**Kick-off: battery farm drone for granules**

Contractors who fertilise terraces and wet fields can't bring a tractor in. They need a multi-rotor farm drone with a hopper and a granule spreader. The spraying kit's tank and pumps are a separate module. Its two spray heads stay on this aircraft, each fed by a 6 mm hose.

**Work**
- Payload 50 kg of granules, 0.5 to 5 mm, in at least 60 L.
- Spread at least 50 kg a minute over a swath of at least 6 m. The operator must see what is left.
- Full-power lift at least 1.5 times loaded weight, and at least 5 minutes' hover with a full load.
- It follows rows by satellite, senses obstacles and works at night.

**Handling**
- Ready to fly, it fits a 3.5 m square. Folded by hand without tools, it lies in a truck bed of 2.0 by 1.5 m.
- Two people lift it: at most 65 kg with battery and without granules.
- It must refuse to fly with anything unlocked.
- It stands loaded on a 15 degree side slope, and survives a landing at three times its loaded weight.
- Fertiliser dust every day, and a hose-down every evening.

**Given**
The battery is our existing pack: 52.2 V, 30 Ah, 12 kg. Its body is 270 mm wide, 104 mm long and 264 mm deep, under a head 320 mm wide. It drops in from above and is changed at every refill.

**Business**
We plan 30,000 a year. Factory cost should stay under 5,000 dollars without the battery. We build farm machinery in volume, so tools are affordable, but minutes of machining or skilled fitting on each aircraft aren't. We don't lay up composites, and our plastics stock has no carbon-filled grades.

## Design

**What the load asks of the rotors**

I budget 51 kg for the aircraft, so it takes off at 101 kg, or 991 N. Hover needs 248 N at each of four corners. For climbing and gusts I design each corner for 440 N; four give 1,760 N. That 440 N is also the load case for everything between rotor and frame. On the ground, three times the weight on four feet is 101 × 9.81 × 3 / 4 = 743 N a foot.

**Eight rotors on four arms**

The pack is fixed, so hover time depends on rotor area. Eight separate rotors in a ring 3.5 m across could each be about 0.97 m in diameter, 5.9 m² in all. Four corners with 1,372 mm rotors give the same 5.9 m². The ring avoids running one rotor in another's wake, but it needs eight arms, hinges and latches, which the cost aim and the folding rule out. Four single rotors need the fewest parts, but each motor would have to be of about 8 kW.

I therefore stack two counter-turning rotors on each of four arms, with eight equal 4 kW motors. The lower front and rear rotor centres are about 1,450 mm apart, which leaves about 80 mm between the circles. They can't grow much here.

Each bought stator and magnet set is rated at 10 N m and 18 N m peak. I estimate 8 N m at 1,500 rpm in loaded hover. At 2,000 rpm that rises with the square of speed to about 14 N m. Two 6004 bearings, still to be specified with seals, carry each rotor on a fixed hollow axle. An upper rotor's hub is a cup in which wash water would stand on the bearing, so a rubber cap closes it. A lower hub opens downward and drains.

**Arms that pass each other**

The hinge pins on one side are 551 mm apart lengthwise, and the arms are 742 and 772 mm long. Folded along the same side, they must cross. Hinging them all at one height would make them collide. I tilt the whole frame 10.5 degrees, which helps to put the rear pins 103 mm above the front ones. The front arms fold backward and down, the rear ones forward and up.

At full power the pin sees 440 N × 0.772 m = 340 N m. The bushes' centres are 50 mm apart, so each takes 6.8 kN, or 71 MPa on its 12 by 8 mm barrel. The cheek's middle lies 8.3 mm outside the bush's, which bends the 12 mm pin with 56 N m, or 333 MPa. Soft 303 stainless would yield, so the pin is hardened 420.

The tube is bought carbon fibre, 50 by 46 mm. At its cross-bolt holes it sees 99 MPa, even if the bonded sleeve round it carried nothing. The notch effect of the holes comes on top, so a drilled tube has to be tested.

A stainless lever hooks the arm 7 degrees past centre and pulls it onto two set screws, which take up casting tolerances. A plastic catch snaps over the shut lever. An inductive sensor sees the lever only when the arm is home and the lever shut. A broken lead reads as unlocked.

**Castings that serve several corners**

Milling the hinge parts from bar would need no dies, but it would cost spindle time on 120,000 roots and as many knuckles a year. I die-cast them in A380 and machine only bores, faces and threads. One root and one knuckle fit all four corners, turned over for the other side. One motor bracket half is used eight times. This asks for draft everywhere and for features that show from one die direction.

The side beams are 6061 extrusions of 40 by 55 mm, with thick walls only where they are tapped. The cast front and rear members slip over their ends.

**Blades without carbon**

With no carbon-filled grade in stock, the blades are PA6-GF30 and get their stiffness from thickness: 9 mm at the widest chord, 11 mm at the neck. So thick a solid section would form voids in one shot, so a spar is moulded first and the skin over it. A blade of about 0.27 kg, centred about 0.30 m out, pulls 0.27 × 0.30 × 225² = 4.1 kN at 2,150 rpm, about the most its motor can reach. On the 10 mm screw and 12 mm eye that is 34 MPa. Each blade swings between plastic washers, held by a wave spring when parked and by its own pull in flight.

**Granules from hopper to field**

The hopper is blow-moulded HDPE with 3 mm walls, since a closed bin with a neck suits no simple mould core. It rests on three 100 kg load cells, which report what is left.

Below the neck, a stainless gate uncovers two outlets of 33 cm² together. I estimate 1.1 kg/s through them. Throwing that from vanes ending at 128 mm radius, at 1,300 rpm, takes 1.1 × 136 × 0.128² = 2.45 N m. An agitator keeps the grain from bridging. I allow it 5 N m, the rating of its 16:1 gearbox, which asks another 0.31 N m of the motor. The gear motor is rated at 3 N m, which leaves 8% for gear losses; these have to be worked out. If the agitator jams, the motor's 4.5 N m peak would put 72 N m on the gearbox. No clutch protects it, so a clutch or shear pin must be added.

The motor could sit on the disc's axis, but the agitator's gearbox needs that place. It stands 91 mm to the side and drives through three sintered gears at 1:1. The gate's pinion has 17 teeth against a pitch of 72, so 78 degrees of gate take 330 degrees of a 360 degree servo.

**Standing on a slope**

Two skids of 28 by 2 mm tube stand 449 mm apart. In the hard landing the foot's lever to the leg is at most 125 mm: 743 N × 125 mm = 93 N m, or 94 MPa in the tube. The 6061 is bent soft and then aged. Two crossbars keep the legs from spreading.

**Current, cables and hoses**

Hover draws 34 A a motor, 272 A in all. Full power draws 616 A, within the battery connector's 700 A for 10 s. A power board in the tail feeds the rear arms. Heavy pairs inside the beams feed a second board in the nose. Each arm's leads run past the hinge and through the tube, with slack for folding. The spray hoses pass through the lower axles of the rear pods.

Radar, cameras, lamps and the two control modules share one moulded nose tray. Satellite antennas and a second radar sit in the tail.

**Building and servicing**

The frame is screwed together first, then stood on its skids. Arms are built aside and pinned on. Nose, covers, hopper, spreader and battery follow. A speed controller comes off with four screws and its leads. The spreader hangs on three thumb screws. Its 320 mm skirt doesn't pass the 304 mm between the beams, so it must come off before the hopper is lifted.

**Check against the brief**

- Payload 50 kg: to be tested together with the lift. Volume: met by estimate, with about 66 L to the brim. The lid reaches 24 mm into the mouth and takes less than 3 L of that.
- Spreading rate, about 66 kg a minute, and swath: to be tested.
- Remaining load shown: to be tested in flight. Three load cells weigh the hopper and spreader.
- Lift: to be tested. At 440 N a corner it is 1.78 times loaded weight.
- Hover: 30 Ah / 272 A = 6.6 minutes to empty; to be tested.
- Rows, obstacles, night work: equipment fitted; to be tested.
- Size: met, about 3.14 by 2.83 m against 3.5 m. Folded, by hand levers: met, about 1.7 by 1.25 m against 2.0 by 1.5 m, with the rear blades pointing past the nose.
- Battery: drops in from above as drawn, with about 1 mm to spare between its cradles. Whether the castings' tolerances allow that must be calculated.
- Mass: to be weighed with the sealing and lock sensing fitted, as there is less room than planned. The pieces as drawn add up to about 58 kg against my 51 kg budget. Lift then falls to 1.66 times and hover to about 6 minutes.
- Lock check: missed in part. Sensors cover the four arms, but nothing senses the battery's catches, the spreader's thumb screws or the hopper's snap-in lid. Before release, all of these need sensing that allows take-off only when every one is home. Where a sensor fits at each, and which module reads it, has to be worked out.
- Slope: met. With the mass centre as high as 700 mm it tips at nearly 18 degrees, against 15.
- Hard landing: to be tested. The skid tube carries it by calculation, with 100 MPa at the drawn 108 kg against about 240 MPa yield; sockets and clamps are unproven.
- Hose-down: missed so far. The covers are open in places and many plugs are plain housings. Gasketed controllers and the caps on the upper hubs help, but elsewhere the motor bearings will have only their own seals, which are still to be specified. Before release, all boards must be varnished, and the distribution boards, plain plugs and the bearings' other sides sealed or shielded. Which sealed plugs fit the boards, and how a seal fits between rotor bell and motor base, has to be worked out; this adds mass, and a hose test must follow.
- Fertiliser dust: open. Its salts attack the bare A380 motor brackets and the zinc-plated axle nuts, so these need a coating or stainless steel.
- Cost: not costed. Shared castings and bought motor sets serve it. The parts must still be priced and the minutes of machining and fitting added up, as each motor has machined seats and a spacer chosen to fit.

The blades are the other weak spot. I estimate that flutter begins at 2,400 rpm, against the 2,150 rpm that the motors can reach, so they need a spin test first. That would leave only 12%, so the speed controllers cap the rotors at 2,000 rpm: 2,400 / 2,000 leaves 20%, and 248 N × (2,000 / 1,500)² still gives 440 N a corner. Nylon softens when damp and warm, so the spin test must confirm that 20% on blades in that state. Damp PA6-GF30 keeps about two thirds of its dry stiffness: if the 2,400 rpm is for dry blades, it falls to about 2,400 × √(2/3) = 1,960 rpm, below the cap, and they must be thickened. The model still lacks the rest of the sealing, the added lock sensing, the agitator's clutch or shear pin and the protection against fertiliser salts.

design.py (build123d, millimetres) builds the pieces and their assembly, and ends with product, the parts list, where each made piece names the folder of its shop programs. Its other words: bodies: what moves as one, the first standing still; joins: how the copies of a body hold; joints: a tree, each at 0 in the pose drawn; stops: copies that meet at the end of a range; couples: gears, screws, belts and cables; order: each copy with the way it comes from, and how far; show: about six seconds of the product at work; bends: pressed aside as the other moves; limbs: a latch, tab or flap that bends as part of its piece; carries: the load of its use; yearly: how many are made in a year; spec: the ratings, loads, sizes and flows of such a product; drives: what moves each axis; tools: tool points with their payload; balances: it walks, flies, swims or balances; harnesses: wires and cables with their ends, holds and runs, cut to length. Part 1 of 4:

FILE: design.py
"""Coaxial farm drone with granule spreader. The nose points to -x, the left side is -y."""
from collections import defaultdict, namedtuple
from contextlib import contextmanager
from math import acos, asin, atan2, cos, degrees, hypot, pi, radians, sin, tan

from build123d import *


DRAFT, LEAST_DRAFT, PIN_PRESS = 1.0, 0.55, 0.03
SIDES = (-1, 1)

# Frame. Its own coordinates run along the side beams, which rise toward the tail.
FRAME_MIDDLE, FRAME_RISE = (-50, 0, 542), 10.5
BEAM_Y, BEAM_L, BEAM_W, BEAM_H = 172, 444, 40, 55
BEAM_WALL, BEAM_OUTER_WALL, BEAM_FLANGE = 2, 4, 6
WALL_X, MEMBER_WALL, SHELF_W, SHELF_T, CORNER_T, CORNER_X = 291, 3.5, 40, 6, 6, 170
SEAT_T, CORNER_WALL = 6.9, 5
CORNER_SCREWS = [(x, BEAM_Y + y) for x in (184, 212) for y in (-11, 11)]
SHELF_X, TRAY_SCREW_Y, COVER_SCREW_Y = 311, (40, 136), 108
CLIP_SCREW, CLIP_LOOP, CLIP_BORE, CLIP_T, WALL_PORT = (324, 128), (16, 8), 14, 1.6, (128, -11)
CELL_BUTTONS, CELL_SCREWS, CELL_TOP = [(-260, 0), (75, -BEAM_Y), (75, BEAM_Y)], (-58, -44), 60
CELL_PORT_X, CELL_H, CELL_POST, CELL_POST_W = -30, 20, 24, 14
CELL_RELIEF, CELL_TRAVEL = 3, 0.4  # a set screw under the free end stops the cell at 1.3 times its rating
CELL_THREADS = [*[(x, 5) for x in CELL_SCREWS], (0, 6)]
SADDLE_L, SADDLE_REACH, SADDLE_TOP, PAD_T = 76, (-14, 23.5), 30.6, 2
BOARD_X, BOARD_Z, BOARD_SIZE, BOARD_T = 307, -23, (200, 84), 3.0
BOARD_SCREWS = [(-93, 12), (93, 12), (-60, -17), (60, -17)]

# Arms: hinge pin, heading and rise of the tube, roll of hinge and pod, pin to rotor axis, fold, pin to fork.
Arm = namedtuple("Arm", "end pin heading rise hinge_roll pod_roll length fold fork")
FRONT = Arm(-1, (-323, 223, 489), 121, 6, 6.5, -3, 772, 116, 150)
REAR = Arm(1, (228, 220, 592), 49.5, -3, 9, 6.5, 742, 124, 190)
TUBE_D, TUBE_WALL, TUBE_OFFSET, TUBE_START, TUBE_END = 50, 2, 20, 28, -70
ROOT_BACK, ROOT_T, CHEEK_IN, CHEEK_OUT, STOP_Y, FACE_STOCK = -40, 6.8, 30, 36.5, 60, 0.3
ROOT_FOOT, ROOT_SCREWS, ROOT_DOWELS = (-19, 49.4), [(y, z) for y in (-6, 16) for z in (-22, 22)], (-6, 16)
ROOT_RIBS, ROOT_RIB_H = (-14.5, 5, 25), 7
PIN_D, BUSH_D, EAR_IN, EAR_OUT, KNUCKLE_EYE = 12, 14, 20.5, 28.95, 19
STOP_WALL, STOP_SCREW_X, STOP_RIB = (STOP_Y + 1, STOP_Y + 8), 40, (12, 19)
SLEEVE_END, ROOT_BOLT_X, POD_BOLT_X, BUNG_X = 125, 100, -100, -150
LATCH_PIVOT, LATCH_REACH, LATCH_BEARING, LATCH_LIE = (57, 73), 22, -57, -18
LEVER_T, LEVER_HALF, LEVER_WEB, LEVER_TAIL, LEVER_L, LEVER_HOLE = 2, 29.5, 12, -14, 100, 6.15
LEVER_WINDOW, LEVER_HEEL, PAST_CENTRE = (19, 42, 10), 6, 7
SAFETY_SEAT, SAFETY_SCREW_X, SAFETY_W, SAFETY_T, SAFETY_BARB, SAFETY_BEND = (96, 51.5), 87, 14, 1.8, 2.5, 9
SENSOR_SEAT, SENSOR_FACE, SENSOR_L, COLLAR_L = (112, 49.5), 65.1, 35, 9
FORK_W, FORK_R, FORK_LIP, FORK_SCREWS = 22, 29, 9.5, [(-15, -6.2), (8, 6.2)]

# Pods. Heights are from the tube's axis; the lower half is the upper one turned over.
BRACKET_H, BRACKET_R, SADDLE_END, SADDLE_FLANGE, FOOT_R = 45, 52, -130, 6, 22
CLAMP_SCREW_X, CLAMP_SCREW_Y = (-84, -118), 34
STATOR_D, STATOR_H, STATOR_BORE, STATOR_Z, SLOTS, POLES = 100, 33, 64, 60, 36, 42
BELL_D, YOKE_BORE, BELL_Z, BELL_TOP, FLANGE_D = 112, 107, 99, 104, 140
AXLE_D, AXLE_BORE, AXLE_END, AXLE_TIP, AXLE_TIP_D, AXLE_GROOVE = 20, 13, 116, 178, 18, (148, 151)
AXLE_HOLLOW, AXLE_PEG, AXLE_NUT_H = (16, 94), (5, 162), 9.6  # diameter and height of each
MOTOR_BEARING, BEARING_Z = (20, 42, 12), (65, 92)  # 6004
BELL_BORE, HUB_SEAT, HUB_NIP = MOTOR_BEARING[1] - 0.04, 107, 0.03  # P7: still tight when 60 K warm
HUB_TOP, CLAMP_Z, CLAMP_TOP, HUB_POST_D, HUB_BORE = 113, 127.3, 133, 9, 36.5
HUB_SCREWS = [(x, y) for x in (-12, 12) for y in (-23, 23)]
ROTOR_D, BLADE_PIVOT, BLADE_Z, EYE_R, EYE_T, EYE_BORE = 1372, 42, 120, 18, 12, 10.2
BLADE_WASHER, BLADE_SPRING = (10.3, 34, 1), (14, 20, 3)  # the spring as fitted, 6.3 free
# Blade sections: distance from the bolt, chord, pitch, thickness, arch.
BLADE_ROWS = [(36, 32, 0, 11, 0), (62, 39, 6, 10.5, 1.3), (100, 56, 16, 10, 2), (155, 78, 20, 9.5, 1.9), (225, 90, 17, 9, 1.7),
              (305, 86, 13.5, 8, 1.2), (400, 74, 11, 6.5, 0.7), (490, 62, 9, 5, 0.4), (575, 50, 7.5, 3.5, 0.2),
              (ROTOR_D / 2 - BLADE_PIVOT, 38, 7, 2.2, 0)]
# Thickest at a quarter of the chord, so that mass and stiffness lie near the lift
AEROFOIL = [(0, 0), (0.04, 0.55), (0.12, 0.9), (0.25, 1), (0.5, 0.66), (0.75, 0.24), (1, 0)]
# The blade's spar: its share of the thickness, where on each section's chord it ends, and the pips that hold it in the second mould
SPAR_SHARE, SPAR_FRONT, SPAR_REAR, SPAR_PIPS, SPAR_TAB_X = 0.38, 0.08, (0.75, 0.7, 0.6, 0.56, 0.54, 0.5, 0.45, 0.35), (3, 5, 6), 24
ESC_AT, ESC_L, ESC_W, ESC_LID, ESC_FLOOR, ESC_H = (-122, 40, 0), 100, 52, 3, 23, 33
ESC_BOARD, ESC_BOARD_Z, ESC_GASKET_T, ESC_BACK = (92, 45), 22, 1.5, 1.8  # the gasket is squeezed by a fifth
ESC_SCREWS = [(x, y) for x in (-41, 41) for y in (-18, 18)]
ESC_PORT_Y, ESC_PORT_Z, ESC_NOTCHES = 7.5, 12, [(1, 17.5, 20), (-1, 13, 20)]
ESC_TERMINAL_X, ESC_TERMINAL_PITCH, ESC_TERMINAL_H = 12, 9, 8
GUARD_R, GUARD_NECK, GUARD_H, GUARD_WALL, GUARD_SCREW = 86, 61, 54, 2, (33, 45, 38)
LANCE_TOP, LANCE_KNEE, LANCE_CRANK, LANCE_HEAD, LANCE_END, LANCE_WALL = -138, -230, -95, -308, -360, 2.5
LANCE_LANDS = (-sum(AXLE_GROOVE) / 2, 4 - AXLE_TIP)
LANCE_SCREWS = [*[(s * 20.5, z) for z in LANCE_LANDS for s in SIDES], (16, LANCE_KNEE + 7),
                *[(LANCE_CRANK + s * 27.5, LANCE_HEAD - 30) for s in SIDES]]
ATOMIZER_D, ATOMIZER_PITCH, AERIAL_END = 72, 7, -257
BLADE_HEADINGS = {"front left": ((90, -57), (116, 13)), "front right": ((89, -89), (123, -57)),
                  "rear left": ((73, -101), (103, -70)), "rear right": ((110, -67), (182, 12))}

# Skids: corner points (x, z) of the tube's centre line, in a plane that leans inward.
SKID_D, SKID_WALL, SKID_BEND, SKID_Y, SKID_LEAN = 28, 2, 75, 226, 6
SKID_PATH = [(-351, 440), (-419, 14), (-252, 14), (-148, 133), (118, 133), (238, 14), (424, 14), (244, 536)]
CROSSBAR_D, CROSSBAR_WALL, CROSSBAR_Z, CROSSBAR_GAP, SOCKET_DEPTH, SOCKET_BOLT, SOCKET_T = 20, 1.5, 206, 16, 46, 28, 6.5
TEE_SCREWS, TEE_BAR_SCREW, SKID_SLEEVE = [(22, -18), (22, 22)], 39, (40, 66)
SOCKET_BORE, SOCKET_SLIT = SKID_D + 0.1, (3, 36)

# Hopper: corner points of one side, before rounding.
HOPPER_WALL, HOPPER_TOP, NECK_D, NECK_Z, NECK_SCREW_Z, COLLAR_R = 3, 795, 130, 168, 189, 69.9
THUMB_ANGLES, THUMB_L, THUMB_DOG = (0, 120, 240), 60, (4, 3)
HOPPER_MOUTH = [(-292, 0, 200), (-289, 68), (-198, 186), (32, 186), (60, 152), (64, 0, 200)]
HOPPER_SHOULDER = [(x, y, 755) for x, y in ((-305, 0), (-302, 78), (-197, 197), (42, 197), (63, 168), (67, 0))]
HOPPER_WAIST = [(-319, 0, 660), (-316, 78, 660), (-203, 200, 695), (42, 200, 710)]
HOPPER_LEDGE = [(-323, 0), (-320, 78), (-215, 186), (40, 182), (63, 158), (67, 0)]
HOPPER_TRUNK = [(-269, 0), (-266, 88), (-213, 116), (22, 116), (50, 88), (53, 0)]
HOPPER_FOOT = [(-269, 0, 343), (-266, 88, 346), (-213, 116, 346), (22, 116, 280), (50, 88, 280), (53, 0, 277),
               (-135, 0, 229), (-125, 55, 232), (-85, 88, 236), (15, 88, 236), (42, 55, 232), (45, 0, 229)]
UPPER_ROUND, LOWER_ROUND, NECK_BLEND, LEDGE_BLEND, LID_MIDDLE, LID_DOME = 18, 30, 6, 2, -98, (250, 40)
LID_DEPTH, LID_BARB_X, LID_BARB_Z, LID_BARB, LID_HOLE = 24, (-128, -38), 789, 1, 8
LID_TAB = (60, 16)

# Spreader.
SPREADER_X, HOUSING_R, HOUSING_TOP, SKIRT_R, DISC_D, DISC_Z, VANES = -42, 117, 182, 160, 260, 68, 6
FLOOR_Z, DECK_Z, SHELL, EAR_R = 96, 112, 3, 122
OUTLET_R, OUTLET_ANGLE, GATE_TRAVEL, GATE_T, GATE_BORE = (30, 60), 70, 78, 1.5, 34.3
GEAR_TEETH, IDLER_TEETH, GEAR_HUB_Z, GEAR_Z, GEAR_W = 42, 49, 100, 102, 8  # module 1
GATE_TEETH, PINION_TEETH, GATE_MODULE = 72, 17, 2
DRIVE_X, SERVO_X = GEAR_TEETH + IDLER_TEETH, -GATE_MODULE * (GATE_TEETH + PINION_TEETH) / 2
SHAFT_D, SHAFT_FLAT, SHAFT_TOP, SHAFT_BEARING, IDLER_BEARING = 10, 4, 128, (10, 19, 5), (6, 19, 6)  # 6800 and 626
SHAFT_SEAT, LOWER_BEARING_Z = SHAFT_BEARING[1] - 0.04, 95
GEAR_MOTOR_D, FLANGE_SCREW_Y, REDUCER_D, REDUCER_Z = 42, 14, 36, (118, 150)
AGITATOR_BORE, AGITATOR_FOOT, AGITATOR_TOP, AGITATOR_Z = (8, 14), 151, 212, (158, 205)
WIPER, WIPER_Z = (122, 131, 3), DECK_Z + SHELL + 4  # squeezed by a fifth

# Covers, in the frame's coordinates: corner points of one side, before rounding.
COVER_WALL, COVER_ROUND, COVER_SPLIT = 2.5, 8, BEAM_H / 2
NOSE_TOP = [(-486, 45, 24), (-428, 178, 24), (-405, 188, 24), (-200, 184, 24), (-480, 42, 62), (-420, 160, 52),
            (-200, 168, 76), (-300, 62, 97), (-200, 66, 106)]
NOSE_CHIN = [(-486, 45, 31), (-428, 178, 31), (-405, 188, 31), (-300, 150, 31), (-456, 42, -30), (-420, 140, -32),
             (-375, 110, -68), (-303, 128, -68)]
NOSE_EARS, TAIL_EARS = [(-472, 104), (-392, 194)], [(418, 70), (378, 176)]
TAIL_RIM, TAIL_ROOF, TAIL_ROOF_Z = [(240, 186), (352, 184), (400, 128), (408, 45)], [(240, 178), (342, 176), (392, 110)], 668
TAIL_TUB = [(300, 150, 31), (352, 184, 31), (400, 128, 31), (408, 45, 31), (303, 122, -68), (365, 112, -68), (384, 45, -68),
            (390, 132, -30)]
RTK_AT, RTK_D, RTK_H = (243, 161), 38, 27
RADAR_X, RADAR_D, RADAR_Z, RADAR_TOP, PLINTH_TOP, TRAY_T = -473, 78, 600, 695, 58, 3
RADAR_SCREWS = [(x, y) for x in (-436, -398) for y in (-30, 30)]
MODULE_AT, MODULE_L, MODULE_W, MODULE_H, MODULE_SCREW_X = (-379, 76), 92, 36, (31, 56), 37
MODULE_BOARD, MODULE_LIFT, DAMPER_D, DAMPER_T, RADIO_SIZE, RADIO_X = (84, 28), 3, 6, 2, (22, 18, 3), 6
LAMP_AT, LAMP_SIZE, LAMP_PITCH, LAMP_SCREWS = (-483, 162, 473), (24, 40, 78), 37, (-405, 9)
STEREO_AT, STEREO_BASE, STEREO_SCREW = (-513, 0, 489), 116, (-438, 62)
CAMERA_AT, CAMERA_SIZE, CAMERA_SCREW = (-503, 0, 378), 32, (-418, 51)

FRAME = Pos(FRAME_MIDDLE) * Rot(Y=-FRAME_RISE)
BEAM_TOP = BEAM_H / 2
TRAY_TOP = BEAM_TOP + TRAY_T
HERE, OVER = Location(), Rot(X=180)
ALONG_X, ALONG_Y = Plane.YZ.location, Rot(X=-90)
X, Y, Z = Vector(1, 0, 0), Vector(0, 1, 0), Vector(0, 0, 1)
CUT, KEEP, ASIDE = Mode.SUBTRACT, Mode.INTERSECT, Mode.PRIVATE
PITCH = {3: 0.5, 4: 0.7, 5: 0.8, 6: 1.0, 8: 1.25}
SLOPE = tan(radians(LEAST_DRAFT))


# ---------------------------------------------------------------- places

def at(place, *point):
    return (place * Pos(*point)).position


def way(place, direction):
    return at(place, direction) - place.position


def facing(point, direction, x_dir=None):
    return Plane(point, x_dir=x_dir, z_dir=direction).location


def polar(r, angle, centre=(0, 0)):
    return centre[0] + r * cos(radians(angle)), centre[1] + r * sin(radians(angle))


def both_sides(points):
    return [*points, *[(p[0], -p[1], *p[2:]) for p in reversed(points) if p[1]]]


def hinge_place(arm, side):
    """On the pin, x along the tube; the arm folds toward -y."""
    x, y, z = arm.pin
    over = 180 * (side == arm.end)
    return Pos(x, side * y, z) * Rot(Z=side * arm.heading) * Rot(Y=-arm.rise) * Rot(X=side * arm.hinge_roll + over)


def pod_roll(arm, side):
    return side * (arm.pod_roll - arm.hinge_roll) - 180 * (side == arm.end)


def pod_place(arm, side):
    return hinge_place(arm, side) * Pos(arm.length, TUBE_OFFSET, 0) * Rot(X=pod_roll(arm, side))


def skid_point(x, z, side):
    return Vector(x, side * (SKID_Y - z * tan(radians(SKID_LEAN))), z)


def leg_place(arm, side):
    """On the top of a leg, z down along it, x inward."""
    top, foot = (skid_point(*p, side) for p in SKID_PATH[::-arm.end][:2])
    down = (foot - top).normalized()
    return facing(top, down, (down * down.Y - Y) * side)


def tee_place(arm, side):
    """Where a crossbar meets a leg: x inward, y up the leg."""
    leg = leg_place(arm, side)
    return leg * Pos(0, 0, (CROSSBAR_Z - leg.position.Z) / way(leg, Z).Z) * Rot(X=-90)


def cheek_place(face):
    """The outside of a root's upper (1) or lower (-1) cheek, with its draft."""
    return Pos(0, 0, face * CHEEK_OUT) * Rot(Y=face * LEAST_DRAFT)


def fork_place(arm, side):
    """On a beam's outer face, x outward, z along the folded tube; and the cradle's centre from there."""
    folded = FRAME.inverse() * hinge_place(arm, side) * Rot(Z=-arm.fold)
    centre, along = at(folded, arm.fork, TUBE_OFFSET, 0), way(folded, X)
    across = Vector(-along.Z, 0, along.X).normalized()
    across *= 1 if across.Z * centre.Z > 0 else -1
    reach = centre.Z / across.Z
    foot = Vector((centre - across * reach).X, side * (BEAM_Y + BEAM_W / 2), 0)
    return facing(foot, (Y * side).cross(across), Y * side), (abs(centre.Y - foot.Y), reach)


def level(x, height):
    """The frame's z at its x that lies at this height over the floor."""
    return (height - FRAME_MIDDLE[2] - x * sin(radians(FRAME_RISE))) / cos(radians(FRAME_RISE))


# ---------------------------------------------------------------- features

Bore = namedtuple("Bore", "at along d depth kind fine", defaults=["clear", None])


def corners(points, r=0):
    """Start, middle and end of the arc that rounds each corner (x, y) or (x, y, radius)."""
    spots, arcs = [Vector(p[0], p[1]) for p in points], []
    for k, p in enumerate(spots):
        a, b = (spots[k - 1] - p).normalized(), (spots[(k + 1) % len(spots)] - p).normalized()
        radius, half = points[k][2] if len(points[k]) > 2 else r, radians(a.get_angle(b)) / 2
        run = radius / tan(half)
        arcs.append((p + a * run, p + (a + b).normalized() * (radius / sin(half) - radius), p + b * run) if radius else (p, p, p))
    return arcs


def outline(points, r=0):
    """A sketch through corner points, each rounded."""
    area = sum(p[0] * q[1] - p[1] * q[0] for p, q in zip(points, [*points[1:], points[0]]))
    arcs, edges = corners(points if area > 0 else points[::-1], r), []
    for arc, following in zip(arcs, [*arcs[1:], arcs[0]]):
        if arc[0] != arc[2]:
            edges.append(Edge.make_three_point_arc(*arc))
        if arc[2] != following[0]:
            edges.append(Edge.make_line(arc[2], following[0]))
    return Face(Wire(edges))


def oblong(x0, x1, y0, y1, r=0):
    return outline([(x0, y0), (x1, y0), (x1, y1), (x0, y1)], r)


def centred(length, width, r=0):
    return oblong(-length / 2, length / 2, -width / 2, width / 2, r)


def feature(solid, on, mode):
    solid = on * solid
    if mode != ASIDE:
        add(solid, mode=mode)
    return solid


def pad(sketch, z0, z1, draft=0, on=HERE, mode=Mode.ADD):
    """Extrudes a sketch from z0 to z1, narrowing by the draft."""
    rise = (0, 0, abs(z1 - z0))
    solid = Solid.extrude_taper(sketch, rise, draft) if draft else Solid.extrude(sketch, rise)
    return feature(solid if z1 > z0 else solid.mirror(Plane.XY), on * Pos(0, 0, z0), mode)


def boss(centre, d, z0, z1, draft=0, on=HERE, mode=Mode.ADD):
    """A round boss, d across at z0, narrowing by the draft toward z1."""
    h, plane = abs(z1 - z0), Plane((*centre, z0), x_dir=X, z_dir=Z * (z1 - z0))
    solid = Solid.make_cone(d / 2, d / 2 - h * tan(radians(draft)), h, plane) if draft else Solid.make_cylinder(d / 2, h, plane)
    return feature(solid, on, mode)


def turned(profile, on=HERE, mode=Mode.ADD):
    """Revolves a profile of (radius, z) about z."""
    return feature(Solid.revolve(Plane.XZ * outline(profile), 360, Axis.Z), on, mode)


def beyond(on, mode=CUT):
    """All that lies above a plane."""
    return pad(centred(2400, 2400), 0, 1200, on=on, mode=mode)


def drill(bores):
    """Drilled, reamed and tapped holes; a tapped one has its pilot and the drill's point under it."""
    for b in bores:
        r, profile = (b.d - PIN_PRESS * (b.kind == "press")) / 2, [(0, b.depth)]
        if b.kind == "tap":
            pitch = b.fine or PITCH[b.d]
            core, floor = (b.d - pitch) / 2, b.depth + 2 * pitch
            profile = [(core, b.depth), (core, floor), (0, floor + 0.6 * core)]
        turned([(0, -1.5), (r, -1.5), (r, b.depth), *profile], facing(b.at, b.along), CUT)


def faceted(points, r):
    """The convex body round corner points of both sides, with edges of radius r."""
    hull = ConvexPolyhedron(both_sides(points), mode=ASIDE).solid()
    return hull.offset_3d([], r, kind=Kind.ARC)


def blended(first, second, r):
    """Two solids as one, with a fillet where they meet."""
    body = first + second
    return body.solid().fillet(r, new_edges(first, second, combined=body))


def flatted(d, flat, z0, z1, mode=Mode.ADD):
    """A shaft or bore with one flat."""
    return feature(boss((0, 0), d, z0, z1, mode=ASIDE) - beyond(Pos(flat, 0, 0) * ALONG_X, ASIDE), HERE, mode)


def tooth_points(module, teeth, k, backlash=0.15):
    """Both involute flanks of tooth k, 20 degrees pressure angle."""
    pitch_r = module * teeth / 2
    base_r = pitch_r * cos(radians(20))

    def half_angle(r):
        angle = acos(min(base_r / r, 1))
        return degrees((pi / 2 - backlash) / teeth + tan(radians(20)) - radians(20) - tan(angle) + angle)

    radii = [pitch_r + module * f for f in (-1.25, -0.5, 0, 0.5, 1)]
    return ([polar(r, 360 * k / teeth - half_angle(r)) for r in radii],
            [polar(r, 360 * k / teeth + half_angle(r)) for r in reversed(radii)])


def gear_sketch(module, teeth):
    flanks = [[Vector(p) for p in flank] for k in range(teeth) for flank in tooth_points(module, teeth, k)]
    return Face(Wire([edge for a, b in zip(flanks, [*flanks[1:], flanks[0]])
                      for edge in (Edge.make_spline(a), Edge.make_line(a[-1], b[0]))]))


# ---------------------------------------------------------------- frame

def beam_bores(side):
    shift = Pos(0, -side * BEAM_Y, 0)
    bores = [Bore((e * x, y - BEAM_Y, face * BEAM_TOP), Z * -face, 5, 8, "tap")
             for e in SIDES for face in SIDES for x, y in CORNER_SCREWS]
    bores += [Bore((CELL_BUTTONS[1][0] + x, 0, BEAM_TOP), -Z, d, 8, "tap") for x, d in CELL_THREADS]
    bores += [Bore(at(shift * fork_place(arm, side)[0], 0, y, z), Y * -side, 4, 6, "tap")
              for arm in (FRONT, REAR) for y, z in FORK_SCREWS]
    return bores + [Bore((CELL_PORT_X, 0, BEAM_TOP), -Z, 14, 8)]  # load cell's cable


def beam_hollow(side):
    """The extrusion is thick where it is tapped: on top, outside, and under both edges."""
    outer, inner, z = BEAM_W / 2 - BEAM_OUTER_WALL, BEAM_WALL - BEAM_W / 2, BEAM_TOP - BEAM_FLANGE
    floor = BEAM_WALL - BEAM_TOP
    return [(side * y, h) for y, h in ((outer, z), (inner, z), (inner, -z), (-6, -z), (-6, floor), (6, floor), (6, -z), (outer, -z))]


def make_side_beam(side):
    with BuildPart() as beam:
        pad(centred(BEAM_W, BEAM_H, 2), -BEAM_L / 2, BEAM_L / 2, on=ALONG_X)
        pad(outline(beam_hollow(side), 1.5), -BEAM_L / 2, BEAM_L / 2, on=ALONG_X, mode=CUT)
        drill(beam_bores(side))
    return beam.part


def root_seat(arm, side):
    """The face of a cross member that carries an arm root, in the frame's coordinates."""
    return FRAME.inverse() * hinge_place(arm, side) * Pos(ROOT_BACK, 0, 0) * ALONG_X


def root_flange(arm, side):
    """The seat is as large as the root's foot, so that its screws can stand at the cheeks."""
    seat, e, inner = root_seat(arm, side), arm.end, WALL_X - MEMBER_WALL
    foot = both_sides([(y, CHEEK_OUT - 2.5) for y in ROOT_FOOT])
    draw = pad(outline([tuple(at(seat, y, z, 0))[1:] for y, z in foot], 3), e * inner, e * (BEAM_L / 2 + 1), LEAST_DRAFT, ALONG_X, ASIDE)
    return draw & pad(oblong(ROOT_FOOT[0] + 1.5, 150, -150, 150), -SEAT_T, 0, on=seat, mode=ASIDE)


def corner_top(x):
    return BEAM_TOP + CORNER_T + (x - BEAM_L / 2) * SLOPE


def member_bores(arm):
    e = arm.end
    bores = [Bore(at(root_seat(arm, s), y, z, 0), way(root_seat(arm, s), -Z), 6, 9, "tap") for s in SIDES for y, z in ROOT_SCREWS]
    bores += [Bore(at(root_seat(arm, s), y, 0, 0), way(root_seat(arm, s), -Z), 5, 9, "press") for s in SIDES for y in ROOT_DOWELS]
    bores += [Bore((e * x, s * y, face * corner_top(x)), Z * -face, 5.5, 8) for s in SIDES for face in SIDES for x, y in CORNER_SCREWS]
    bores += [Bore((e * SHELF_X, s * y, BEAM_TOP), -Z, 4, 8, "tap") for s in SIDES for y in (COVER_SCREW_Y, *TRAY_SCREW_Y * (e < 0))]
    bores += [Bore((e * x, y, BEAM_TOP), -Z, 4, 8, "tap") for x, y in both_sides([CLIP_SCREW])]
    bores += [Bore((e * BOARD_X, y, z), X * -e, 3, 8, "tap") for y, z in BOARD_SCREWS]
    return bores + [Bore((CELL_BUTTONS[0][0] + x, 0, BEAM_TOP), -Z, d, 8, "tap") for x, d in CELL_THREADS * (e < 0)]


def make_cross_member(arm, cast=False):
    """Front or rear of the frame: a wall with a shelf, a boxed seat for each arm root, and plates over and under the beams."""
    e, inner = arm.end, WALL_X - MEMBER_WALL
    high, half = corner_top(inner), BEAM_Y + BEAM_W / 2 + 4
    with BuildPart() as corner_plates:
        pad(centred(2 * half, 2 * high, 2), e * inner, e * CORNER_X, LEAST_DRAFT, ALONG_X)
        room = pad(centred(500, BEAM_H + 2 * (BEAM_L / 2 - CORNER_X) * SLOPE), e * CORNER_X, e * inner, LEAST_DRAFT, ALONG_X, ASIDE)
        seats = [beyond(root_seat(arm, s) * Pos(0, 0, -SEAT_T), ASIDE) for s in SIDES]
        side_walls = [pad(oblong(s * (half - CORNER_WALL - 1), s * 300, -50, 50), e * WALL_X, e * (BEAM_L / 2 + 0.5), LEAST_DRAFT, ALONG_X, ASIDE)
                      for s in SIDES]
        add(room - seats - side_walls, mode=CUT)
        pad(outline(both_sides([(e * 160, 151), (e * 235, 149), (e * (inner + 1), 106)])), -50, 50, mode=CUT)
    with BuildPart() as member:
        add(corner_plates.part)
        wall = [(half, -high), (half, high), (106, high), (100, BEAM_TOP), (-100, BEAM_TOP), (-106, high), (-half, high), (-half, -high)]
        pad(outline(wall, 2), e * inner, e * WALL_X, 2, ALONG_X)
        pad(oblong(-148, 148, BEAM_TOP - SHELF_T, BEAM_TOP, 1), e * WALL_X, e * (WALL_X + SHELF_W), LEAST_DRAFT, ALONG_X)
        pad(oblong(-148, 148, -high + 1, -high + 5, 1), e * WALL_X, e * (WALL_X + 11), 1.5, ALONG_X)
        for centre in BOARD_SCREWS:
            boss(centre, 7.6, e * WALL_X, e * BOARD_X, 1.5, ALONG_X)
        if e < 0:  # ledge for the front load cell's stop
            ledge = [(8, BEAM_TOP), (8, BEAM_TOP - 16), (5, BEAM_TOP - 16), (5, BEAM_TOP - 5.5, 1)]
            pad(outline([*ledge, *[(-y, *rest) for y, *rest in reversed(ledge)]]), -inner, CELL_BUTTONS[0][0] + 6, LEAST_DRAFT, ALONG_X)
        for s in SIDES:
            add(root_flange(arm, s))
            beyond(root_seat(arm, s))
            boss((s * WALL_PORT[0], WALL_PORT[1]), 22.3, e * (WALL_X + 1), e * (inner - 1), 2, ALONG_X, CUT)
        if e > 0:  # the battery connector's posts and screws
            pad(oblong(-26, 26, -22, 2, 4), WALL_X + 1, inner - 1, 2, ALONG_X, CUT)
            for s in SIDES:
                boss((s * 32, -10), 4.8, WALL_X + 1, inner - 1, 2, ALONG_X, CUT)
        if not cast:
            drill(member_bores(arm))
    return member.part


ROOT_PLAN = [(ROOT_BACK, ROOT_FOOT[0]), (12, -18, 8), (66, 6, 8), (67, 82, 8), (47, 83, 4), (20, 69), (14, 50), (ROOT_BACK, ROOT_FOOT[1])]
SOCKET_SCREWS, BUSH_LANE = [(-22, 10), (6, 34)], (-11, 12, 7.5)  # the lane's end, its edge and its corners
ROOT_BORES = [Bore((0, 0, CHEEK_OUT), -Z, PIN_D, 76, "ream"), Bore((*LATCH_PIVOT, CHEEK_OUT), -Z, 6.1, 9),
              Bore((*LATCH_PIVOT, -CHEEK_OUT), Z, 6.1, 9), *[Bore((ROOT_BACK, y, 0), X, 5, 9, "ream") for y in ROOT_DOWELS],
              *[Bore((STOP_SCREW_X, STOP_WALL[1], s * sum(STOP_RIB) / 2), -Y, 6, 9.5, "tap") for s in SIDES],
              *[Bore(at(cheek_place(f), x, y, 0), way(cheek_place(f), Z * -f), 5, 9, "tap") for f in SIDES for x, y in SOCKET_SCREWS]]


def make_arm_root(cast=False):
    """A clevis with a wall for the stop screws; the arm's cables leave between wall and foot. Turned over, it serves the other side."""
    grow, (end, edge, corner) = -ROOT_BACK * SLOPE, BUSH_LANE
    with BuildPart() as root:
        for f in SIDES:
            pad(oblong(-25, 90, f * (CHEEK_IN - FACE_STOCK - grow), f * (CHEEK_OUT + grow)), ROOT_BACK, 70, LEAST_DRAFT, ALONG_X)
        pad(oblong(-25, 55, -33, 33), ROOT_BACK, ROOT_BACK + ROOT_T, on=ALONG_X)
        for y in ROOT_RIBS:
            pad(oblong(y - 2.5, y + 2.5, -33, 33), ROOT_BACK + ROOT_T, ROOT_BACK + ROOT_T + ROOT_RIB_H, 2, ALONG_X)
        pad(oblong(*STOP_WALL, -33, 33), 17, 47, LEAST_DRAFT, ALONG_X)
        pad(outline(ROOT_PLAN), -40, 40, mode=KEEP)
        for centre in ROOT_SCREWS:
            boss(centre, 7, ROOT_BACK + ROOT_T + 1, ROOT_BACK - 1, 2, ALONG_X, CUT)
        if not cast:  # the cheeks are milled parallel where the bushes' flanges slide in and bear
            pad(oblong(end - corner, 60, -CHEEK_IN, CHEEK_IN, corner), -25, edge, on=ALONG_Y, mode=CUT)
            drill(ROOT_BORES)
    return root.part


CATCH = polar(LATCH_REACH, LATCH_BEARING, LATCH_PIVOT)
KNUCKLE_AXIS = Pos(0, TUBE_OFFSET, 0) * ALONG_X
KNUCKLE_PLAN = [(-KNUCKLE_EYE, -KNUCKLE_EYE, 17), (5, -KNUCKLE_EYE - 0.3), (88, 9, 4), (88, 29, 4), (TUBE_START, 37), (-KNUCKLE_EYE, 17, 17)]
SAFETY = Pos(*SAFETY_SEAT, 0) * Rot(Z=-LEAST_DRAFT)
SAFETY_SCREW = SAFETY * Pos(SAFETY_SCREW_X - SAFETY_SEAT[0], 0, 0) * ALONG_Y
LATCH_SENSOR = Pos(SENSOR_SEAT[0], SENSOR_FACE - SENSOR_L, 0) * ALONG_Y
KNUCKLE_BORES = [Bore((0, 0, EAR_OUT), -Z, BUSH_D, 62, "ream"), Bore((*CATCH, STOP_RIB[1]), -Z, 6, 42, "press"),
                 *[Bore((ROOT_BOLT_X, TUBE_OFFSET, f * 29), Z * -f, 5.3, 8) for f in SIDES],
                 Bore(SAFETY_SCREW.position, way(SAFETY_SCREW, -Z), 4, 8.5, "tap"), Bore((*SENSOR_SEAT, 0), -Y, 8, 7.5, "tap", 1)]


def make_knuckle(cast=False):
    """The arm's half of the hinge: a sleeve on the tube, two ears, two ribs for the stop and the catch pin, and seats for safety catch and sensor."""
    r, grow = TUBE_D / 2, TUBE_START * SLOPE
    top = EAR_OUT + FACE_STOCK + grow
    with BuildPart() as ears:
        for f in SIDES:
            pad(oblong(-25, 45, f * (EAR_IN - grow), f * top), TUBE_START, -25, LEAST_DRAFT, ALONG_X)
            pad(oblong(-25, 45, f * (EAR_IN + 3), f * top), TUBE_START, 90, LEAST_DRAFT, ALONG_X)
            pad(oblong(-0.3, 45, f * 17, f * 25), TUBE_START, 90, LEAST_DRAFT, ALONG_X)
            gusset = pad(oblong(-3.5, 0.5, f * 12, f * 24), TUBE_START, 9, DRAFT, ALONG_X, ASIDE)
            add(gusset - beyond(facing((TUBE_START, 0, f * 14), (-0.4, 0, -f)), ASIDE))
        pad(outline(KNUCKLE_PLAN), -40, 40, mode=KEEP)
    with BuildPart() as knuckle:
        turned([(0, TUBE_START), (r + 4.3, TUBE_START), (r + 3.3, SLEEVE_END, 1), (0, SLEEVE_END)], KNUCKLE_AXIS)
        add(ears.part)
        for f in SIDES:
            pad(oblong(36, STOP_Y + 0.1, f * STOP_RIB[0], f * STOP_RIB[1], 1), TUBE_START, 78, LEAST_DRAFT, ALONG_X)
        for (x, y), end, half in ((SAFETY_SEAT, SAFETY_SEAT[0], 8), (SENSOR_SEAT, SLEEVE_END - 4, 7.5)):
            pad(oblong(40, y + (x - TUBE_START) * SLOPE, -half, half), TUBE_START, end, LEAST_DRAFT, ALONG_X)
        if cast:
            boss((0, 0), TUBE_D - 0.5, SLEEVE_END, TUBE_START, LEAST_DRAFT, KNUCKLE_AXIS, CUT)
        else:  # 0.1 of bond line round the tube
            turned([(0, TUBE_START), (r + 0.1, TUBE_START), (r + 0.1, SLEEVE_END - 0.6), (r + 0.7, SLEEVE_END), (0, SLEEVE_END)], KNUCKLE_AXIS, CUT)
            pad(centred(300, 300), -EAR_OUT, EAR_OUT, mode=KEEP)
            drill(KNUCKLE_BORES)
    return knuckle.part


def make_sleeve_collar():
    """Covers the mouth of the knuckle's sleeve."""
    r, half = TUBE_D / 2, COLLAR_L / 2
    with BuildPart() as collar:
        turned(both_sides([(r - 0.3, 0), (r - 0.1, half), (r + 3.6, half, 1), (r + 3.9, 0)]))
    return collar.part


PIN_GRIP, PIN_SHANK = 2 * CHEEK_OUT + 0.1, PIN_D / 2 - 0.02
PIN_PROFILE = [(0, 4), (8, 4), (10, 2), (10, 0), (PIN_SHANK, 0), (PIN_SHANK, 0.5 - PIN_GRIP), (PIN_SHANK - 0.5, -PIN_GRIP), (4, -PIN_GRIP),
               (4, -PIN_GRIP - 12), (3, -PIN_GRIP - 13), (0, -PIN_GRIP - 13)]


def make_hinge_pin():
    """The shank fills both cheeks, and the nut is tightened on its shoulder."""
    with BuildPart() as pin:
        turned(PIN_PROFILE)
    return pin.part


def lever_flank():
    """A side of the latch lever. Its slot leans past square, so the arm's pull keeps it shut."""
    bearing, top = LATCH_BEARING - LATCH_LIE, LEVER_WEB - LEVER_T

    def slot(along, out, r):
        return (*polar(out, bearing - PAST_CENTRE, polar(along, bearing - 90 - PAST_CENTRE, polar(LATCH_REACH, bearing))), r)

    return [(LEVER_L, top, 0), (LEVER_L, 4, 3), (40, 0, 10), slot(-8, 13, 6), slot(9, 11, 4), slot(9, 3.04, 2), slot(-3, 3.04, 2.9),
            slot(-3, -3.2, 2.9), slot(10, -7.5, 2), (-7, -8, 5), (-9, 2, 2), (LEVER_TAIL, LEVER_HEEL, 0), (LEVER_TAIL, top, 0)]


def lever_window():
    near, far, half = LEVER_WINDOW
    return both_sides([(near, half, 2), (far, half, 2)])


def make_latch_lever():
    inner, top = LEVER_HALF - LEVER_T, LEVER_WEB - LEVER_T
    with BuildPart() as lever:
        web = [(top, LEVER_HALF), (LEVER_WEB + LEVER_T, LEVER_HALF, 2 * LEVER_T), (LEVER_WEB + LEVER_T, -LEVER_HALF, 2 * LEVER_T),
               (top, -LEVER_HALF), (top, -inner), (LEVER_WEB, -inner, LEVER_T), (LEVER_WEB, inner, LEVER_T), (top, inner)]
        pad(outline(web), LEVER_TAIL, LEVER_L, on=ALONG_X)
        for f in SIDES:
            pad(outline(lever_flank()), f * inner, f * LEVER_HALF)
        boss((0, 0), LEVER_HOLE, -40, 40, mode=CUT)
        pad(outline(lever_window()), top, LEVER_WEB + LEVER_T, on=ALONG_Y, mode=CUT)
    return lever.part


# The edge of the shut lever's window, inside and outside, as seen from the safety catch's seat.
WINDOW_EDGE = [at(SAFETY.inverse() * Pos(*LATCH_PIVOT, 0) * Rot(Z=LATCH_LIE), LEVER_WINDOW[1], LEVER_WEB + t, 0) for t in (0, LEVER_T)]
SAFETY_FOOT, SAFETY_FACE, SAFETY_HOOK = 3, WINDOW_EDGE[0].X - 0.2, WINDOW_EDGE[1].Y + 0.1
SAFETY_BORES = [Bore((SAFETY_SCREW_X - SAFETY_SEAT[0], SAFETY_FOOT, 0), -Y, 4.3, 5)]


def make_safety_catch(cast=False):
    """A springy hook that snaps through the shut lever; a thumb bends it back before the lever will lift."""
    face, back, hook = SAFETY_FACE, SAFETY_FACE - SAFETY_T, SAFETY_HOOK
    profile = [(-14.5, 0), (0.2, 0, 0.2), (0.2, -1.6), (face, -1.6), (face, hook, 0.3), (face + SAFETY_BARB, hook), (face + SAFETY_BARB, hook + 1),
               (face - 0.5, hook + 8), (back - 0.5, hook + 8), (back, hook), (back, SAFETY_FOOT, 1.2), (-14.5, SAFETY_FOOT)]
    with BuildPart() as catch:
        for f in SIDES:
            pad(outline(profile), 0, f * SAFETY_W / 2, LEAST_DRAFT)
        if not cast:
            drill(SAFETY_BORES)
    return catch.part


FORK_BORES = [Bore((4, y, z), -X, 4.5, 6) for y, z in FORK_SCREWS]


def make_arm_fork(arm, cast=False):
    """The clip in which a folded arm lies."""
    centre = fork_place(arm, 1)[1]
    with BuildPart() as fork:
        web = [(1, -22), (10, -22), polar(FORK_R + 2, -80, centre), polar(FORK_R + 2, 80, centre), polar(FORK_R + 3, 140, centre), (1, 22)]
        for f in SIDES:
            boss(centre, 2 * FORK_R + 8, 0, f * FORK_W / 2, LEAST_DRAFT)
            pad(oblong(0, 4, -24, 24, 1), 0, f * FORK_W / 2, LEAST_DRAFT)
            pad(outline(web, 1), 0, f * 2, 2)
        for f in SIDES:
            boss(centre, 2 * FORK_R, 0, f * FORK_W, -LEAST_DRAFT, mode=CUT)
            beyond(Pos(centre[0] + FORK_LIP, 0, 0) * Rot(Y=90 - 2 * f))
        if not cast:
            drill(FORK_BORES)
    return fork.part


def make_fork_liner():
    """Its lips reach past the tube's middle, so that a folded arm stays in on a slope."""
    with BuildPart() as liner:
        for f in SIDES:
            boss((0, 0), 2 * FORK_R, 0, f * FORK_W / 2, LEAST_DRAFT)
        for f in SIDES:
            boss((0, 0), TUBE_D, 0, f * FORK_W, -7, mode=CUT)
            beyond(Pos(FORK_LIP, 0, 0) * Rot(Y=90 - 2 * f))
    return liner.part


CRADLE_X, CRADLE_Y, BATTERY_SEAT, BATTERY_X, BATTERY_Z, BATTERY_HALF = (172, 224), (136, 194), 632, (90, 194), (368, 657), 135
CRADLE_FLOOR = Pos(BEAM_L / 2, 0, corner_top(BEAM_L / 2)) * Rot(Y=-LEAST_DRAFT) * Pos(-BEAM_L / 2, 0, 0)


def make_battery_cradle(side):
    """A tray on the rear corner plate: it guides the battery and carries its head."""
    (x0, x1), (y0, y1) = CRADLE_X, CRADLE_Y
    with BuildPart() as cradle:
        pad(oblong(x0 - 0.8, x1 + 0.8, side * (y0 - 0.8), side * (y1 + 0.8), 6), 40, 0, 1.2, CRADLE_FLOOR)
        pad(oblong(x0 + 2.2, x1 - 2.2, side * (y0 + 2.2), side * (y1 - 2.2), 3), 40, 3.5, 1.2, CRADLE_FLOOR, CUT)
        beyond(FRAME.inverse() * Pos(0, 0, BATTERY_SEAT))
        for x, y in CORNER_SCREWS:
            boss((x, side * y), 5.8, 5, -1, 2, CRADLE_FLOOR, CUT)
    return cradle.part


# ---------------------------------------------------------------- landing gear

def skid_line():
    return [(x, z / cos(radians(SKID_LEAN))) for x, z in SKID_PATH]


def make_skid():
    with BuildPart() as skid:
        with BuildLine() as path:
            FilletPolyline(*skid_line(), radius=SKID_BEND)
        with BuildSketch(Plane(path.wire() @ 0, z_dir=path.wire() % 0)):
            Circle(SKID_D / 2)
            Circle(SKID_D / 2 - SKID_WALL, mode=CUT)
        sweep(path=path.wire())
        for top, foot in (skid_line()[:2], skid_line()[:-3:-1]):
            spot = Vector(top) + (Vector(foot) - Vector(top)).normalized() * SOCKET_BOLT
            boss((spot.X, spot.Y), 5.3, -20, 20, mode=CUT)
    return skid.part


def socket_seat(arm, side):
    """The root's lower cheek as seen from the leg's top, and which way is out of it."""
    face = side * arm.end
    return leg_place(arm, side).inverse() * hinge_place(arm, side) * cheek_place(face), face


def socket_bolt(arm, side):
    """The cross bolt of a leg, square to the skid's plane."""
    return facing((0, 0, SOCKET_BOLT), way(leg_place(arm, side).inverse(), (0, side * cos(radians(SKID_LEAN)), sin(radians(SKID_LEAN)))))


def socket_bores(arm, side):
    (seat, face), bolt = socket_seat(arm, side), socket_bolt(arm, side)
    return [*[Bore(at(seat, x, y, 0), way(seat, Z * face), 5.5, SOCKET_T + 2) for x, y in SOCKET_SCREWS], Bore(at(bolt, 0, 0, 18), way(bolt, -Z), 5.3, 38)]


def make_leg_socket(arm, side, cast=False):
    """Bored for the leg, and slit so that the cross bolt clamps it."""
    seat, face = socket_seat(arm, side)
    flip, bolt = HERE if face > 0 else OVER, way(socket_bolt(arm, side), Z)
    plan = [at(seat, x, y, 0) for x, y in ((-38, 0), (-14, 0), (16, 26), (16, 46), (-16, 58), (-38, 48))]
    with BuildPart() as socket:
        pad(outline([(p.X, p.Y) for p in plan], 6), -50, 30, DRAFT)
        beyond(seat * flip * Pos(0, 0, SOCKET_T))
        boss((0, 0), SKID_D + 8.6, -40, SOCKET_DEPTH, LEAST_DRAFT)
        beyond(seat * flip, KEEP)
        beyond(facing((socket.part.bounding_box().min.X + 2, 0, 0), (-1, 0, SLOPE)))  # flat for the gate
        boss((0, 0), SKID_D - 0.4, SOCKET_DEPTH, 0, LEAST_DRAFT, mode=CUT)
        boss((0, 0), SKID_D - 3, 0, -50, LEAST_DRAFT, mode=CUT)
        pad(centred(SOCKET_SLIT[0], 42), SOCKET_DEPTH, SOCKET_DEPTH - SOCKET_SLIT[1], LEAST_DRAFT, Rot(Z=degrees(atan2(bolt.Y, bolt.X))), CUT)
        if not cast:
            boss((0, 0), SOCKET_BORE, 0, SOCKET_DEPTH, mode=CUT)
            boss((0, 0), SOCKET_BORE + 1, SOCKET_DEPTH, SOCKET_DEPTH - 1, 45, mode=CUT)
            drill(socket_bores(arm, side))
    return socket.part


TEE_ANGLE = SKID_LEAN - 0.2
TEE_BAR = Rot(Z=TEE_ANGLE) * ALONG_X


def tee_bores(face):
    spots = [(*p, 5) for p in TEE_SCREWS] + [(*polar(TEE_BAR_SCREW, TEE_ANGLE), 15)]
    return [Bore((x, y, face * z), Z * -face, *((4.5, 8) if face > 0 else (4, 8, "tap"))) for x, y, z in spots]


def tee_outside(inset=0):
    leg, bar = SKID_D / 2 + 3 - inset, CROSSBAR_D / 2 + 3 - inset
    return (turned(both_sides([(0, 34 - inset), (leg, 32 - inset)]), ALONG_Y, ASIDE)
            + turned([(0, 0), (bar, 0), (bar, 47 - inset), (0, 49 - inset)], TEE_BAR, ASIDE))


def make_tee_half(face, cast=False):
    """Half of the clamp between a leg and a crossbar: 1 takes the screws' heads, -1 their threads."""
    with BuildPart() as tee:
        add(tee_outside())
        pad(outline([(12, -31), (26, -25), (42, -5), (42, 13), (26, 29), (12, 31)], 3), 0, face * 5, 2)
        boss(polar(TEE_BAR_SCREW, TEE_ANGLE), 10, face * 6, face * 15, 2)
        beyond(facing((0, 0, face * 0.2), Z * -face))
        boss((0, 0), SKID_D, -40, 40, on=ALONG_Y, mode=CUT)
        boss((0, 0), CROSSBAR_D + 0.2, 0, 60, on=TEE_BAR, mode=CUT)
        if not cast:
            drill(tee_bores(face))
    return tee.part


CROSSBAR_HALF = skid_point(0, CROSSBAR_Z, 1).Y
CROSSBAR_BORES = [Bore((0, s * (CROSSBAR_HALF - TEE_BAR_SCREW), CROSSBAR_D / 2), -Z, 4.5, CROSSBAR_D + 2) for s in SIDES]


def make_crossbar():
    with BuildPart() as bar:
        with BuildSketch(Plane.XZ):
            Circle(CROSSBAR_D / 2)
            Circle(CROSSBAR_D / 2 - CROSSBAR_WALL, mode=CUT)
        extrude(amount=CROSSBAR_HALF - CROSSBAR_GAP, both=True)
        drill(CROSSBAR_BORES)
    return bar.part


def make_skid_sleeve():
    r, half, bore = SKID_SLEEVE[0] / 2, SKID_SLEEVE[1] / 2, SKID_D / 2
    with BuildPart() as sleeve:
        turned(both_sides([(bore - 0.3, 0), (bore + 0.05, half), (r - 2, half, 1), (r - 0.5, half - 8), (r, 0)]))
    return sleeve.part


# ---------------------------------------------------------------- pods

FOOT_SCREWS = [polar(FOOT_R, a) for a in (45, 135, 225, 315)]
BRACKET_BORES = [Bore((*FOOT_SCREWS[0], BRACKET_H), -Z, 5.5, 24), Bore((*FOOT_SCREWS[0], 0), Z, 5.5, 24),
                 *[Bore((*p, BRACKET_H), -Z, 5, 14, "tap") for p in FOOT_SCREWS[1:]], Bore((*FOOT_SCREWS[3], 0), Z, 5, 13, "tap"),
                 *[Bore(p, Y * s, 4, 8, "tap") for s, p in zip(SIDES, both_sides([GUARD_SCREW]))], Bore((POD_BOLT_X, 0, 31), -Z, 5.3, 9)]


def make_motor_bracket(cast=False):
    """Half of the open bracket between the motors: a deck on four legs, and a saddle on the tube."""
    deck, mouth = BRACKET_H - 4, TUBE_END + 2
    with BuildPart() as saddle:
        boss((0, 0), TUBE_D + 8, SADDLE_END - 2, mouth, on=ALONG_X)
        pad(oblong(SADDLE_END - 2, mouth, -45, 45), 0, SADDLE_FLANGE)
        pad(oblong(SADDLE_END, mouth - 1, -39.8, 39.8, 3), 0.3, 40, DRAFT, mode=KEEP)
        boss((POD_BOLT_X, 0), 13, 24, 31, 2)
        for s in SIDES:
            rib = pad(oblong(-112, mouth - 1, s * 12, s * 17), 10, BRACKET_H, DRAFT, mode=ASIDE)
            add(rib - beyond(Pos(mouth - 4, 0, BRACKET_H) * Rot(Y=-32), ASIDE))
    with BuildPart() as bracket:
        boss((0, 0), 2 * BRACKET_R, BRACKET_H, deck, 2)
        pad(oblong(mouth - 2, -30, -29, 29), BRACKET_H, deck)
        end_wall = pad(outline([(mouth - 5, 0.3), (mouth - 0.8, 0.3), (mouth, BRACKET_H), (mouth - 4.2, BRACKET_H)]), -40, 40, on=Rot(X=90), mode=ASIDE)
        add(end_wall & pad(centred(300, 64), 0, 50, DRAFT, mode=ASIDE))
        for s in SIDES:
            pad(oblong(mouth - 2, -26, s * 25.5, s * 30.5, 1), BRACKET_H, 19, DRAFT)
        for angle in (45, 135, 225, 315):
            leg = pad(oblong(FOOT_R + (0 if angle in (45, 315) else 2), 60, -3.3, 3.3), deck, 0, DRAFT, mode=ASIDE)
            add(Rot(Z=angle) * (leg - beyond(Pos(BRACKET_R - 1, 0, deck) * Rot(Y=108), ASIDE)))
        for centre, end in zip(FOOT_SCREWS, (0, 33, 33, 0)):
            boss(centre, 10, deck, end, LEAST_DRAFT)
        for s in SIDES:
            pad(oblong(GUARD_SCREW[0] - 4, GUARD_SCREW[0] + 4, s * 29, s * (GUARD_SCREW[1] + 0.04), 1), BRACKET_H, 33, LEAST_DRAFT)
        add(saddle.part)
        beyond(Pos(BRACKET_R - 1, 0, BRACKET_H) * Rot(Y=90 + DRAFT))  # flat for the gate
        boss((0, 0), TUBE_D, SADDLE_END - 5, mouth + 1, on=ALONG_X, mode=CUT)
        boss((0, 0), 28.1, BRACKET_H, deck - 1, -2, mode=CUT)  # pilot for the axle's head
        for angle in (0, 90, 180, 270):
            pad(oblong(32, 47, -13, 13, 5), deck - 0.5, BRACKET_H + 1, 2, Rot(Z=angle), CUT)
        for x in CLAMP_SCREW_X:
            for s in SIDES:
                boss((x, s * CLAMP_SCREW_Y), 5.9, SADDLE_FLANGE + 0.5, -1, 2, mode=CUT)
        if not cast:
            drill(BRACKET_BORES)
    return bracket.part


def make_tube_bung():
    """Grips the harness and keeps spray out of the arm."""
    r = TUBE_D / 2 - TUBE_WALL
    with BuildPart() as bung:
        turned(both_sides([(CLIP_BORE / 2 - 0.1, 0), (CLIP_BORE / 2 + 0.1, 5), (10, 5), (10.5, 1.5, 1),
                           (r - 3.5, 1.5, 1), (r - 3, 5), (r - 0.2, 5), (r + 0.5, 0)]))
    return bung.part


def base_window(inset=0):
    return oblong(36.5 + inset, 47 - inset, inset - 11, 11 - inset, 4 - inset)

def make_lead_grommet():
    """Lines the way of the motor's leads through base and bracket."""
    top = BRACKET_H + 4
    with BuildPart() as grommet:
        pad(base_window(), top, BRACKET_H - 4.5, 2)
        pad(oblong(36.2, 48.5, -12.5, 12.5, 4), top, top + 1.2, 2)
        pad(base_window(0.9), top + 1.2, BRACKET_H - 5, DRAFT, mode=CUT)
    return grommet.part


def make_motor_base(cast=False):
    """Carries the stator on its spigot and the axle in its hub."""
    z, stock, lean = BRACKET_H, 0.4 * cast, 0.4 * cast
    seat, top, bore = STATOR_BORE / 2 - 0.02, STATOR_Z + STATOR_H - 8, AXLE_D / 2
    with BuildPart() as base:
        turned([(bore - stock - lean, z), (55, z), (54.7, z + 9), (52, z + 9), (51.6, z + 4, 1), (35, z + 4, 1), (34.6, STATOR_Z + stock),
                (seat + stock + lean, STATOR_Z + stock), (seat + stock, top - 0.6), (seat - 0.6 + stock, top), (29.7, top), (29.2, z + 4, 1),
                (14, z + 4, 1), (13, BEARING_Z[0] + stock), (bore - stock, BEARING_Z[0] + stock)])
        for angle in range(30, 390, 60):  # cooling air, and the leads
            pad(base_window(), z + 5, z - 1, 2, Rot(Z=angle), CUT)
        for centre in FOOT_SCREWS:
            boss(centre, 5.8, z + 5, z - 1, 2, mode=CUT)
    return base.part


def axle_profile(long):
    """Head, press seat, bearing seats and the M20x1 thread of the lock nut; the long one has a grooved end for lance or aerial."""
    r, tip = AXLE_D / 2, AXLE_TIP_D / 2
    shank = [(14, BRACKET_H - 4), (14, BRACKET_H), (r + 0.02, BRACKET_H), (r + 0.02, BEARING_Z[0] - 2), (r, BEARING_Z[0] - 1),
             (r, AXLE_END - 1), (tip, AXLE_END)]
    low, high = AXLE_GROOVE
    end = [(tip, low), (tip - 1, low), (tip - 1, high), (tip, high), (tip, AXLE_TIP - 0.6), (tip - 0.6, AXLE_TIP)]
    return shank + end * long


AXLE_BORES = [Bore((0, s * AXLE_TIP_D / 2, AXLE_PEG[1]), Y * -s, AXLE_PEG[0], 4) for s in SIDES]


def make_axle(long):
    """The long one passes hose and cable, and its cross holes clock the lance; the short one is closed on top against rain."""
    profile, (d, floor) = axle_profile(long), AXLE_HOLLOW
    foot = profile[0][1]
    with BuildPart() as axle:
        turned([(0, foot), *profile, (0, profile[-1][1])])
        turned([(0, foot), (d / 2, foot), (d / 2, floor), (0, floor + d / 2 * tan(radians(20)))], mode=CUT)
        if long:
            boss((0, 0), AXLE_BORE, foot, AXLE_TIP, mode=CUT)
            drill(AXLE_BORES)
    return axle.part


SPACER_L = BEARING_Z[1] - BEARING_Z[0] - MOTOR_BEARING[2]
# The inner spacer is shorter, so that the nut preloads the bearings; the outer one is chosen so that the hub nips its rings
OUTER_SPACER, INNER_SPACER = (37, 41.9, SPACER_L), (20.1, 25, SPACER_L - 0.1)
BELL_BORES = [Bore((x, y, HUB_SEAT), -Z, 4, 12.5, "tap") for x, y in HUB_SCREWS]


def make_rotor_bell(cast=False):
    """Bearing hub, lid and fan flange of the outrunner; the magnet ring is bonded on its spigot."""
    stock, lean = 0.4 * cast, 0.45 * cast
    bore, spigot, lid = BELL_BORE / 2, YOKE_BORE / 2 - 0.02, BELL_Z + 3
    mouth = [(bore - stock, HUB_SEAT + stock)] if cast else [(bore + 0.5, HUB_SEAT), (bore, HUB_SEAT - 0.5)]
    with BuildPart() as bell:
        turned([(18, BEARING_Z[0] - 3), (24, BEARING_Z[0] - 3), (24.6, BELL_Z, 1), (50.6, BELL_Z), (51, BELL_Z - 4),
                (spigot + stock, BELL_Z - 4), (spigot + stock + lean / 2, BELL_Z - stock), (BELL_D / 2, BELL_Z - stock), (BELL_D / 2 + 1, lid - 0.5),
                (FLANGE_D / 2, lid - 0.5), (FLANGE_D / 2 - 0.2, BELL_TOP), (55, BELL_TOP), (53, lid), (24.6, lid), (24.3, HUB_SEAT + stock),
                *mouth, (bore - stock - lean, BEARING_Z[0] + stock), (18.2, BEARING_Z[0] + stock)])
        for centre in HUB_SCREWS:
            boss(centre, HUB_POST_D, BELL_Z + 1, BELL_Z - 3, 2)
            boss(centre, HUB_POST_D + 0.4, lid, HUB_SEAT + stock, 2)
        for angle in range(30, 390, 60):  # air for the windings
            pad(oblong(36, 48, -12, 12, 4), BELL_Z - 1, lid + 1, 2, Rot(Z=angle), CUT)
        with PolarLocations(0, 18):
            pad(oblong(BELL_D / 2 + 0.3, FLANGE_D / 2 - 1, -1, 1), lid, BELL_Z + 0.2, 3)
        if not cast:
            drill(BELL_BORES)
    return bell.part


def clamp_plate(z0, z1, ring_end):
    """The plate, ring and four posts that the blade hub and the blade clamp have in common."""
    reach = BLADE_PIVOT + EYE_R
    pad(outline(both_sides([(reach, 14, 16), (16, 30, 8), (-16, 30, 8), (-reach, 14, 16)])), z0, z1, 2)
    boss((0, 0), 45, z0, ring_end, DRAFT)
    for centre in HUB_SCREWS:
        boss(centre, HUB_POST_D + 0.2, z0, ring_end, DRAFT)
    for centre, d in [((0, 0), HUB_BORE), *[(p, 5.1) for p in HUB_SCREWS]]:
        boss(centre, d, ring_end, z1, DRAFT, mode=CUT)


HUB_BORES = [Bore((s * BLADE_PIVOT, 0, HUB_TOP), -Z, 8, 13, "tap") for s in SIDES]
HUB_SPIGOT = (BELL_BORE - 0.03, BEARING_Z[1] + MOTOR_BEARING[2] - HUB_NIP)  # diameter and end


def make_blade_hub(cast=False):
    """Its spigot centres the propeller in the bell's bearing bore and nips the outer rings."""
    stock, (d, end) = 0.3 * cast, HUB_SPIGOT
    r, seat, bore = d / 2 + stock, HUB_SEAT - stock, HUB_BORE / 2
    tip = [(r + 0.1, seat), (r, end - stock)] if cast else [(r, seat), (r, end + 0.3), (r - 0.3, end)]
    with BuildPart() as hub:
        clamp_plate(HUB_TOP - 4, HUB_TOP, seat)
        turned([(bore, seat), *tip, (bore + 0.1, end - stock)])
        for s in SIDES:
            boss((s * BLADE_PIVOT, 0), 16, HUB_TOP - 4, BELL_TOP - 1.5, 2)
            boss((s * BLADE_PIVOT, 0), 6, BELL_TOP - 2, HUB_TOP + 1, 2, mode=CUT)
        if not cast:
            drill(HUB_BORES)
    return hub.part


CLAMP_BORES = [Bore((s * BLADE_PIVOT, 0, CLAMP_TOP), -Z, 10.1, 8) for s in SIDES]


def make_blade_clamp(cast=False):
    with BuildPart() as clamp:
        clamp_plate(CLAMP_Z, CLAMP_TOP, HUB_TOP)
        for s in SIDES:  # seats of the friction springs
            boss((s * BLADE_PIVOT, 0), BLADE_SPRING[1] + 0.7, CLAMP_Z, CLAMP_TOP - 3, 2, mode=CUT)
        if not cast:
            drill(CLAMP_BORES)
    return clamp.part


def chord_point(x, chord, pitch, hand, f):
    """The point at fraction f of the chord, from the leading edge; hand 1 leads toward +y."""
    y = (0.5 - 0.12 * min((x - BLADE_ROWS[0][0]) / 120, 1) - f) * chord * cos(radians(pitch))
    return Vector(x, hand * y, y * tan(radians(pitch)))


def edge_land(x):
    """Both edges are blunt at the neck and narrow further out."""
    return max(0.9, 5 - x / 30)
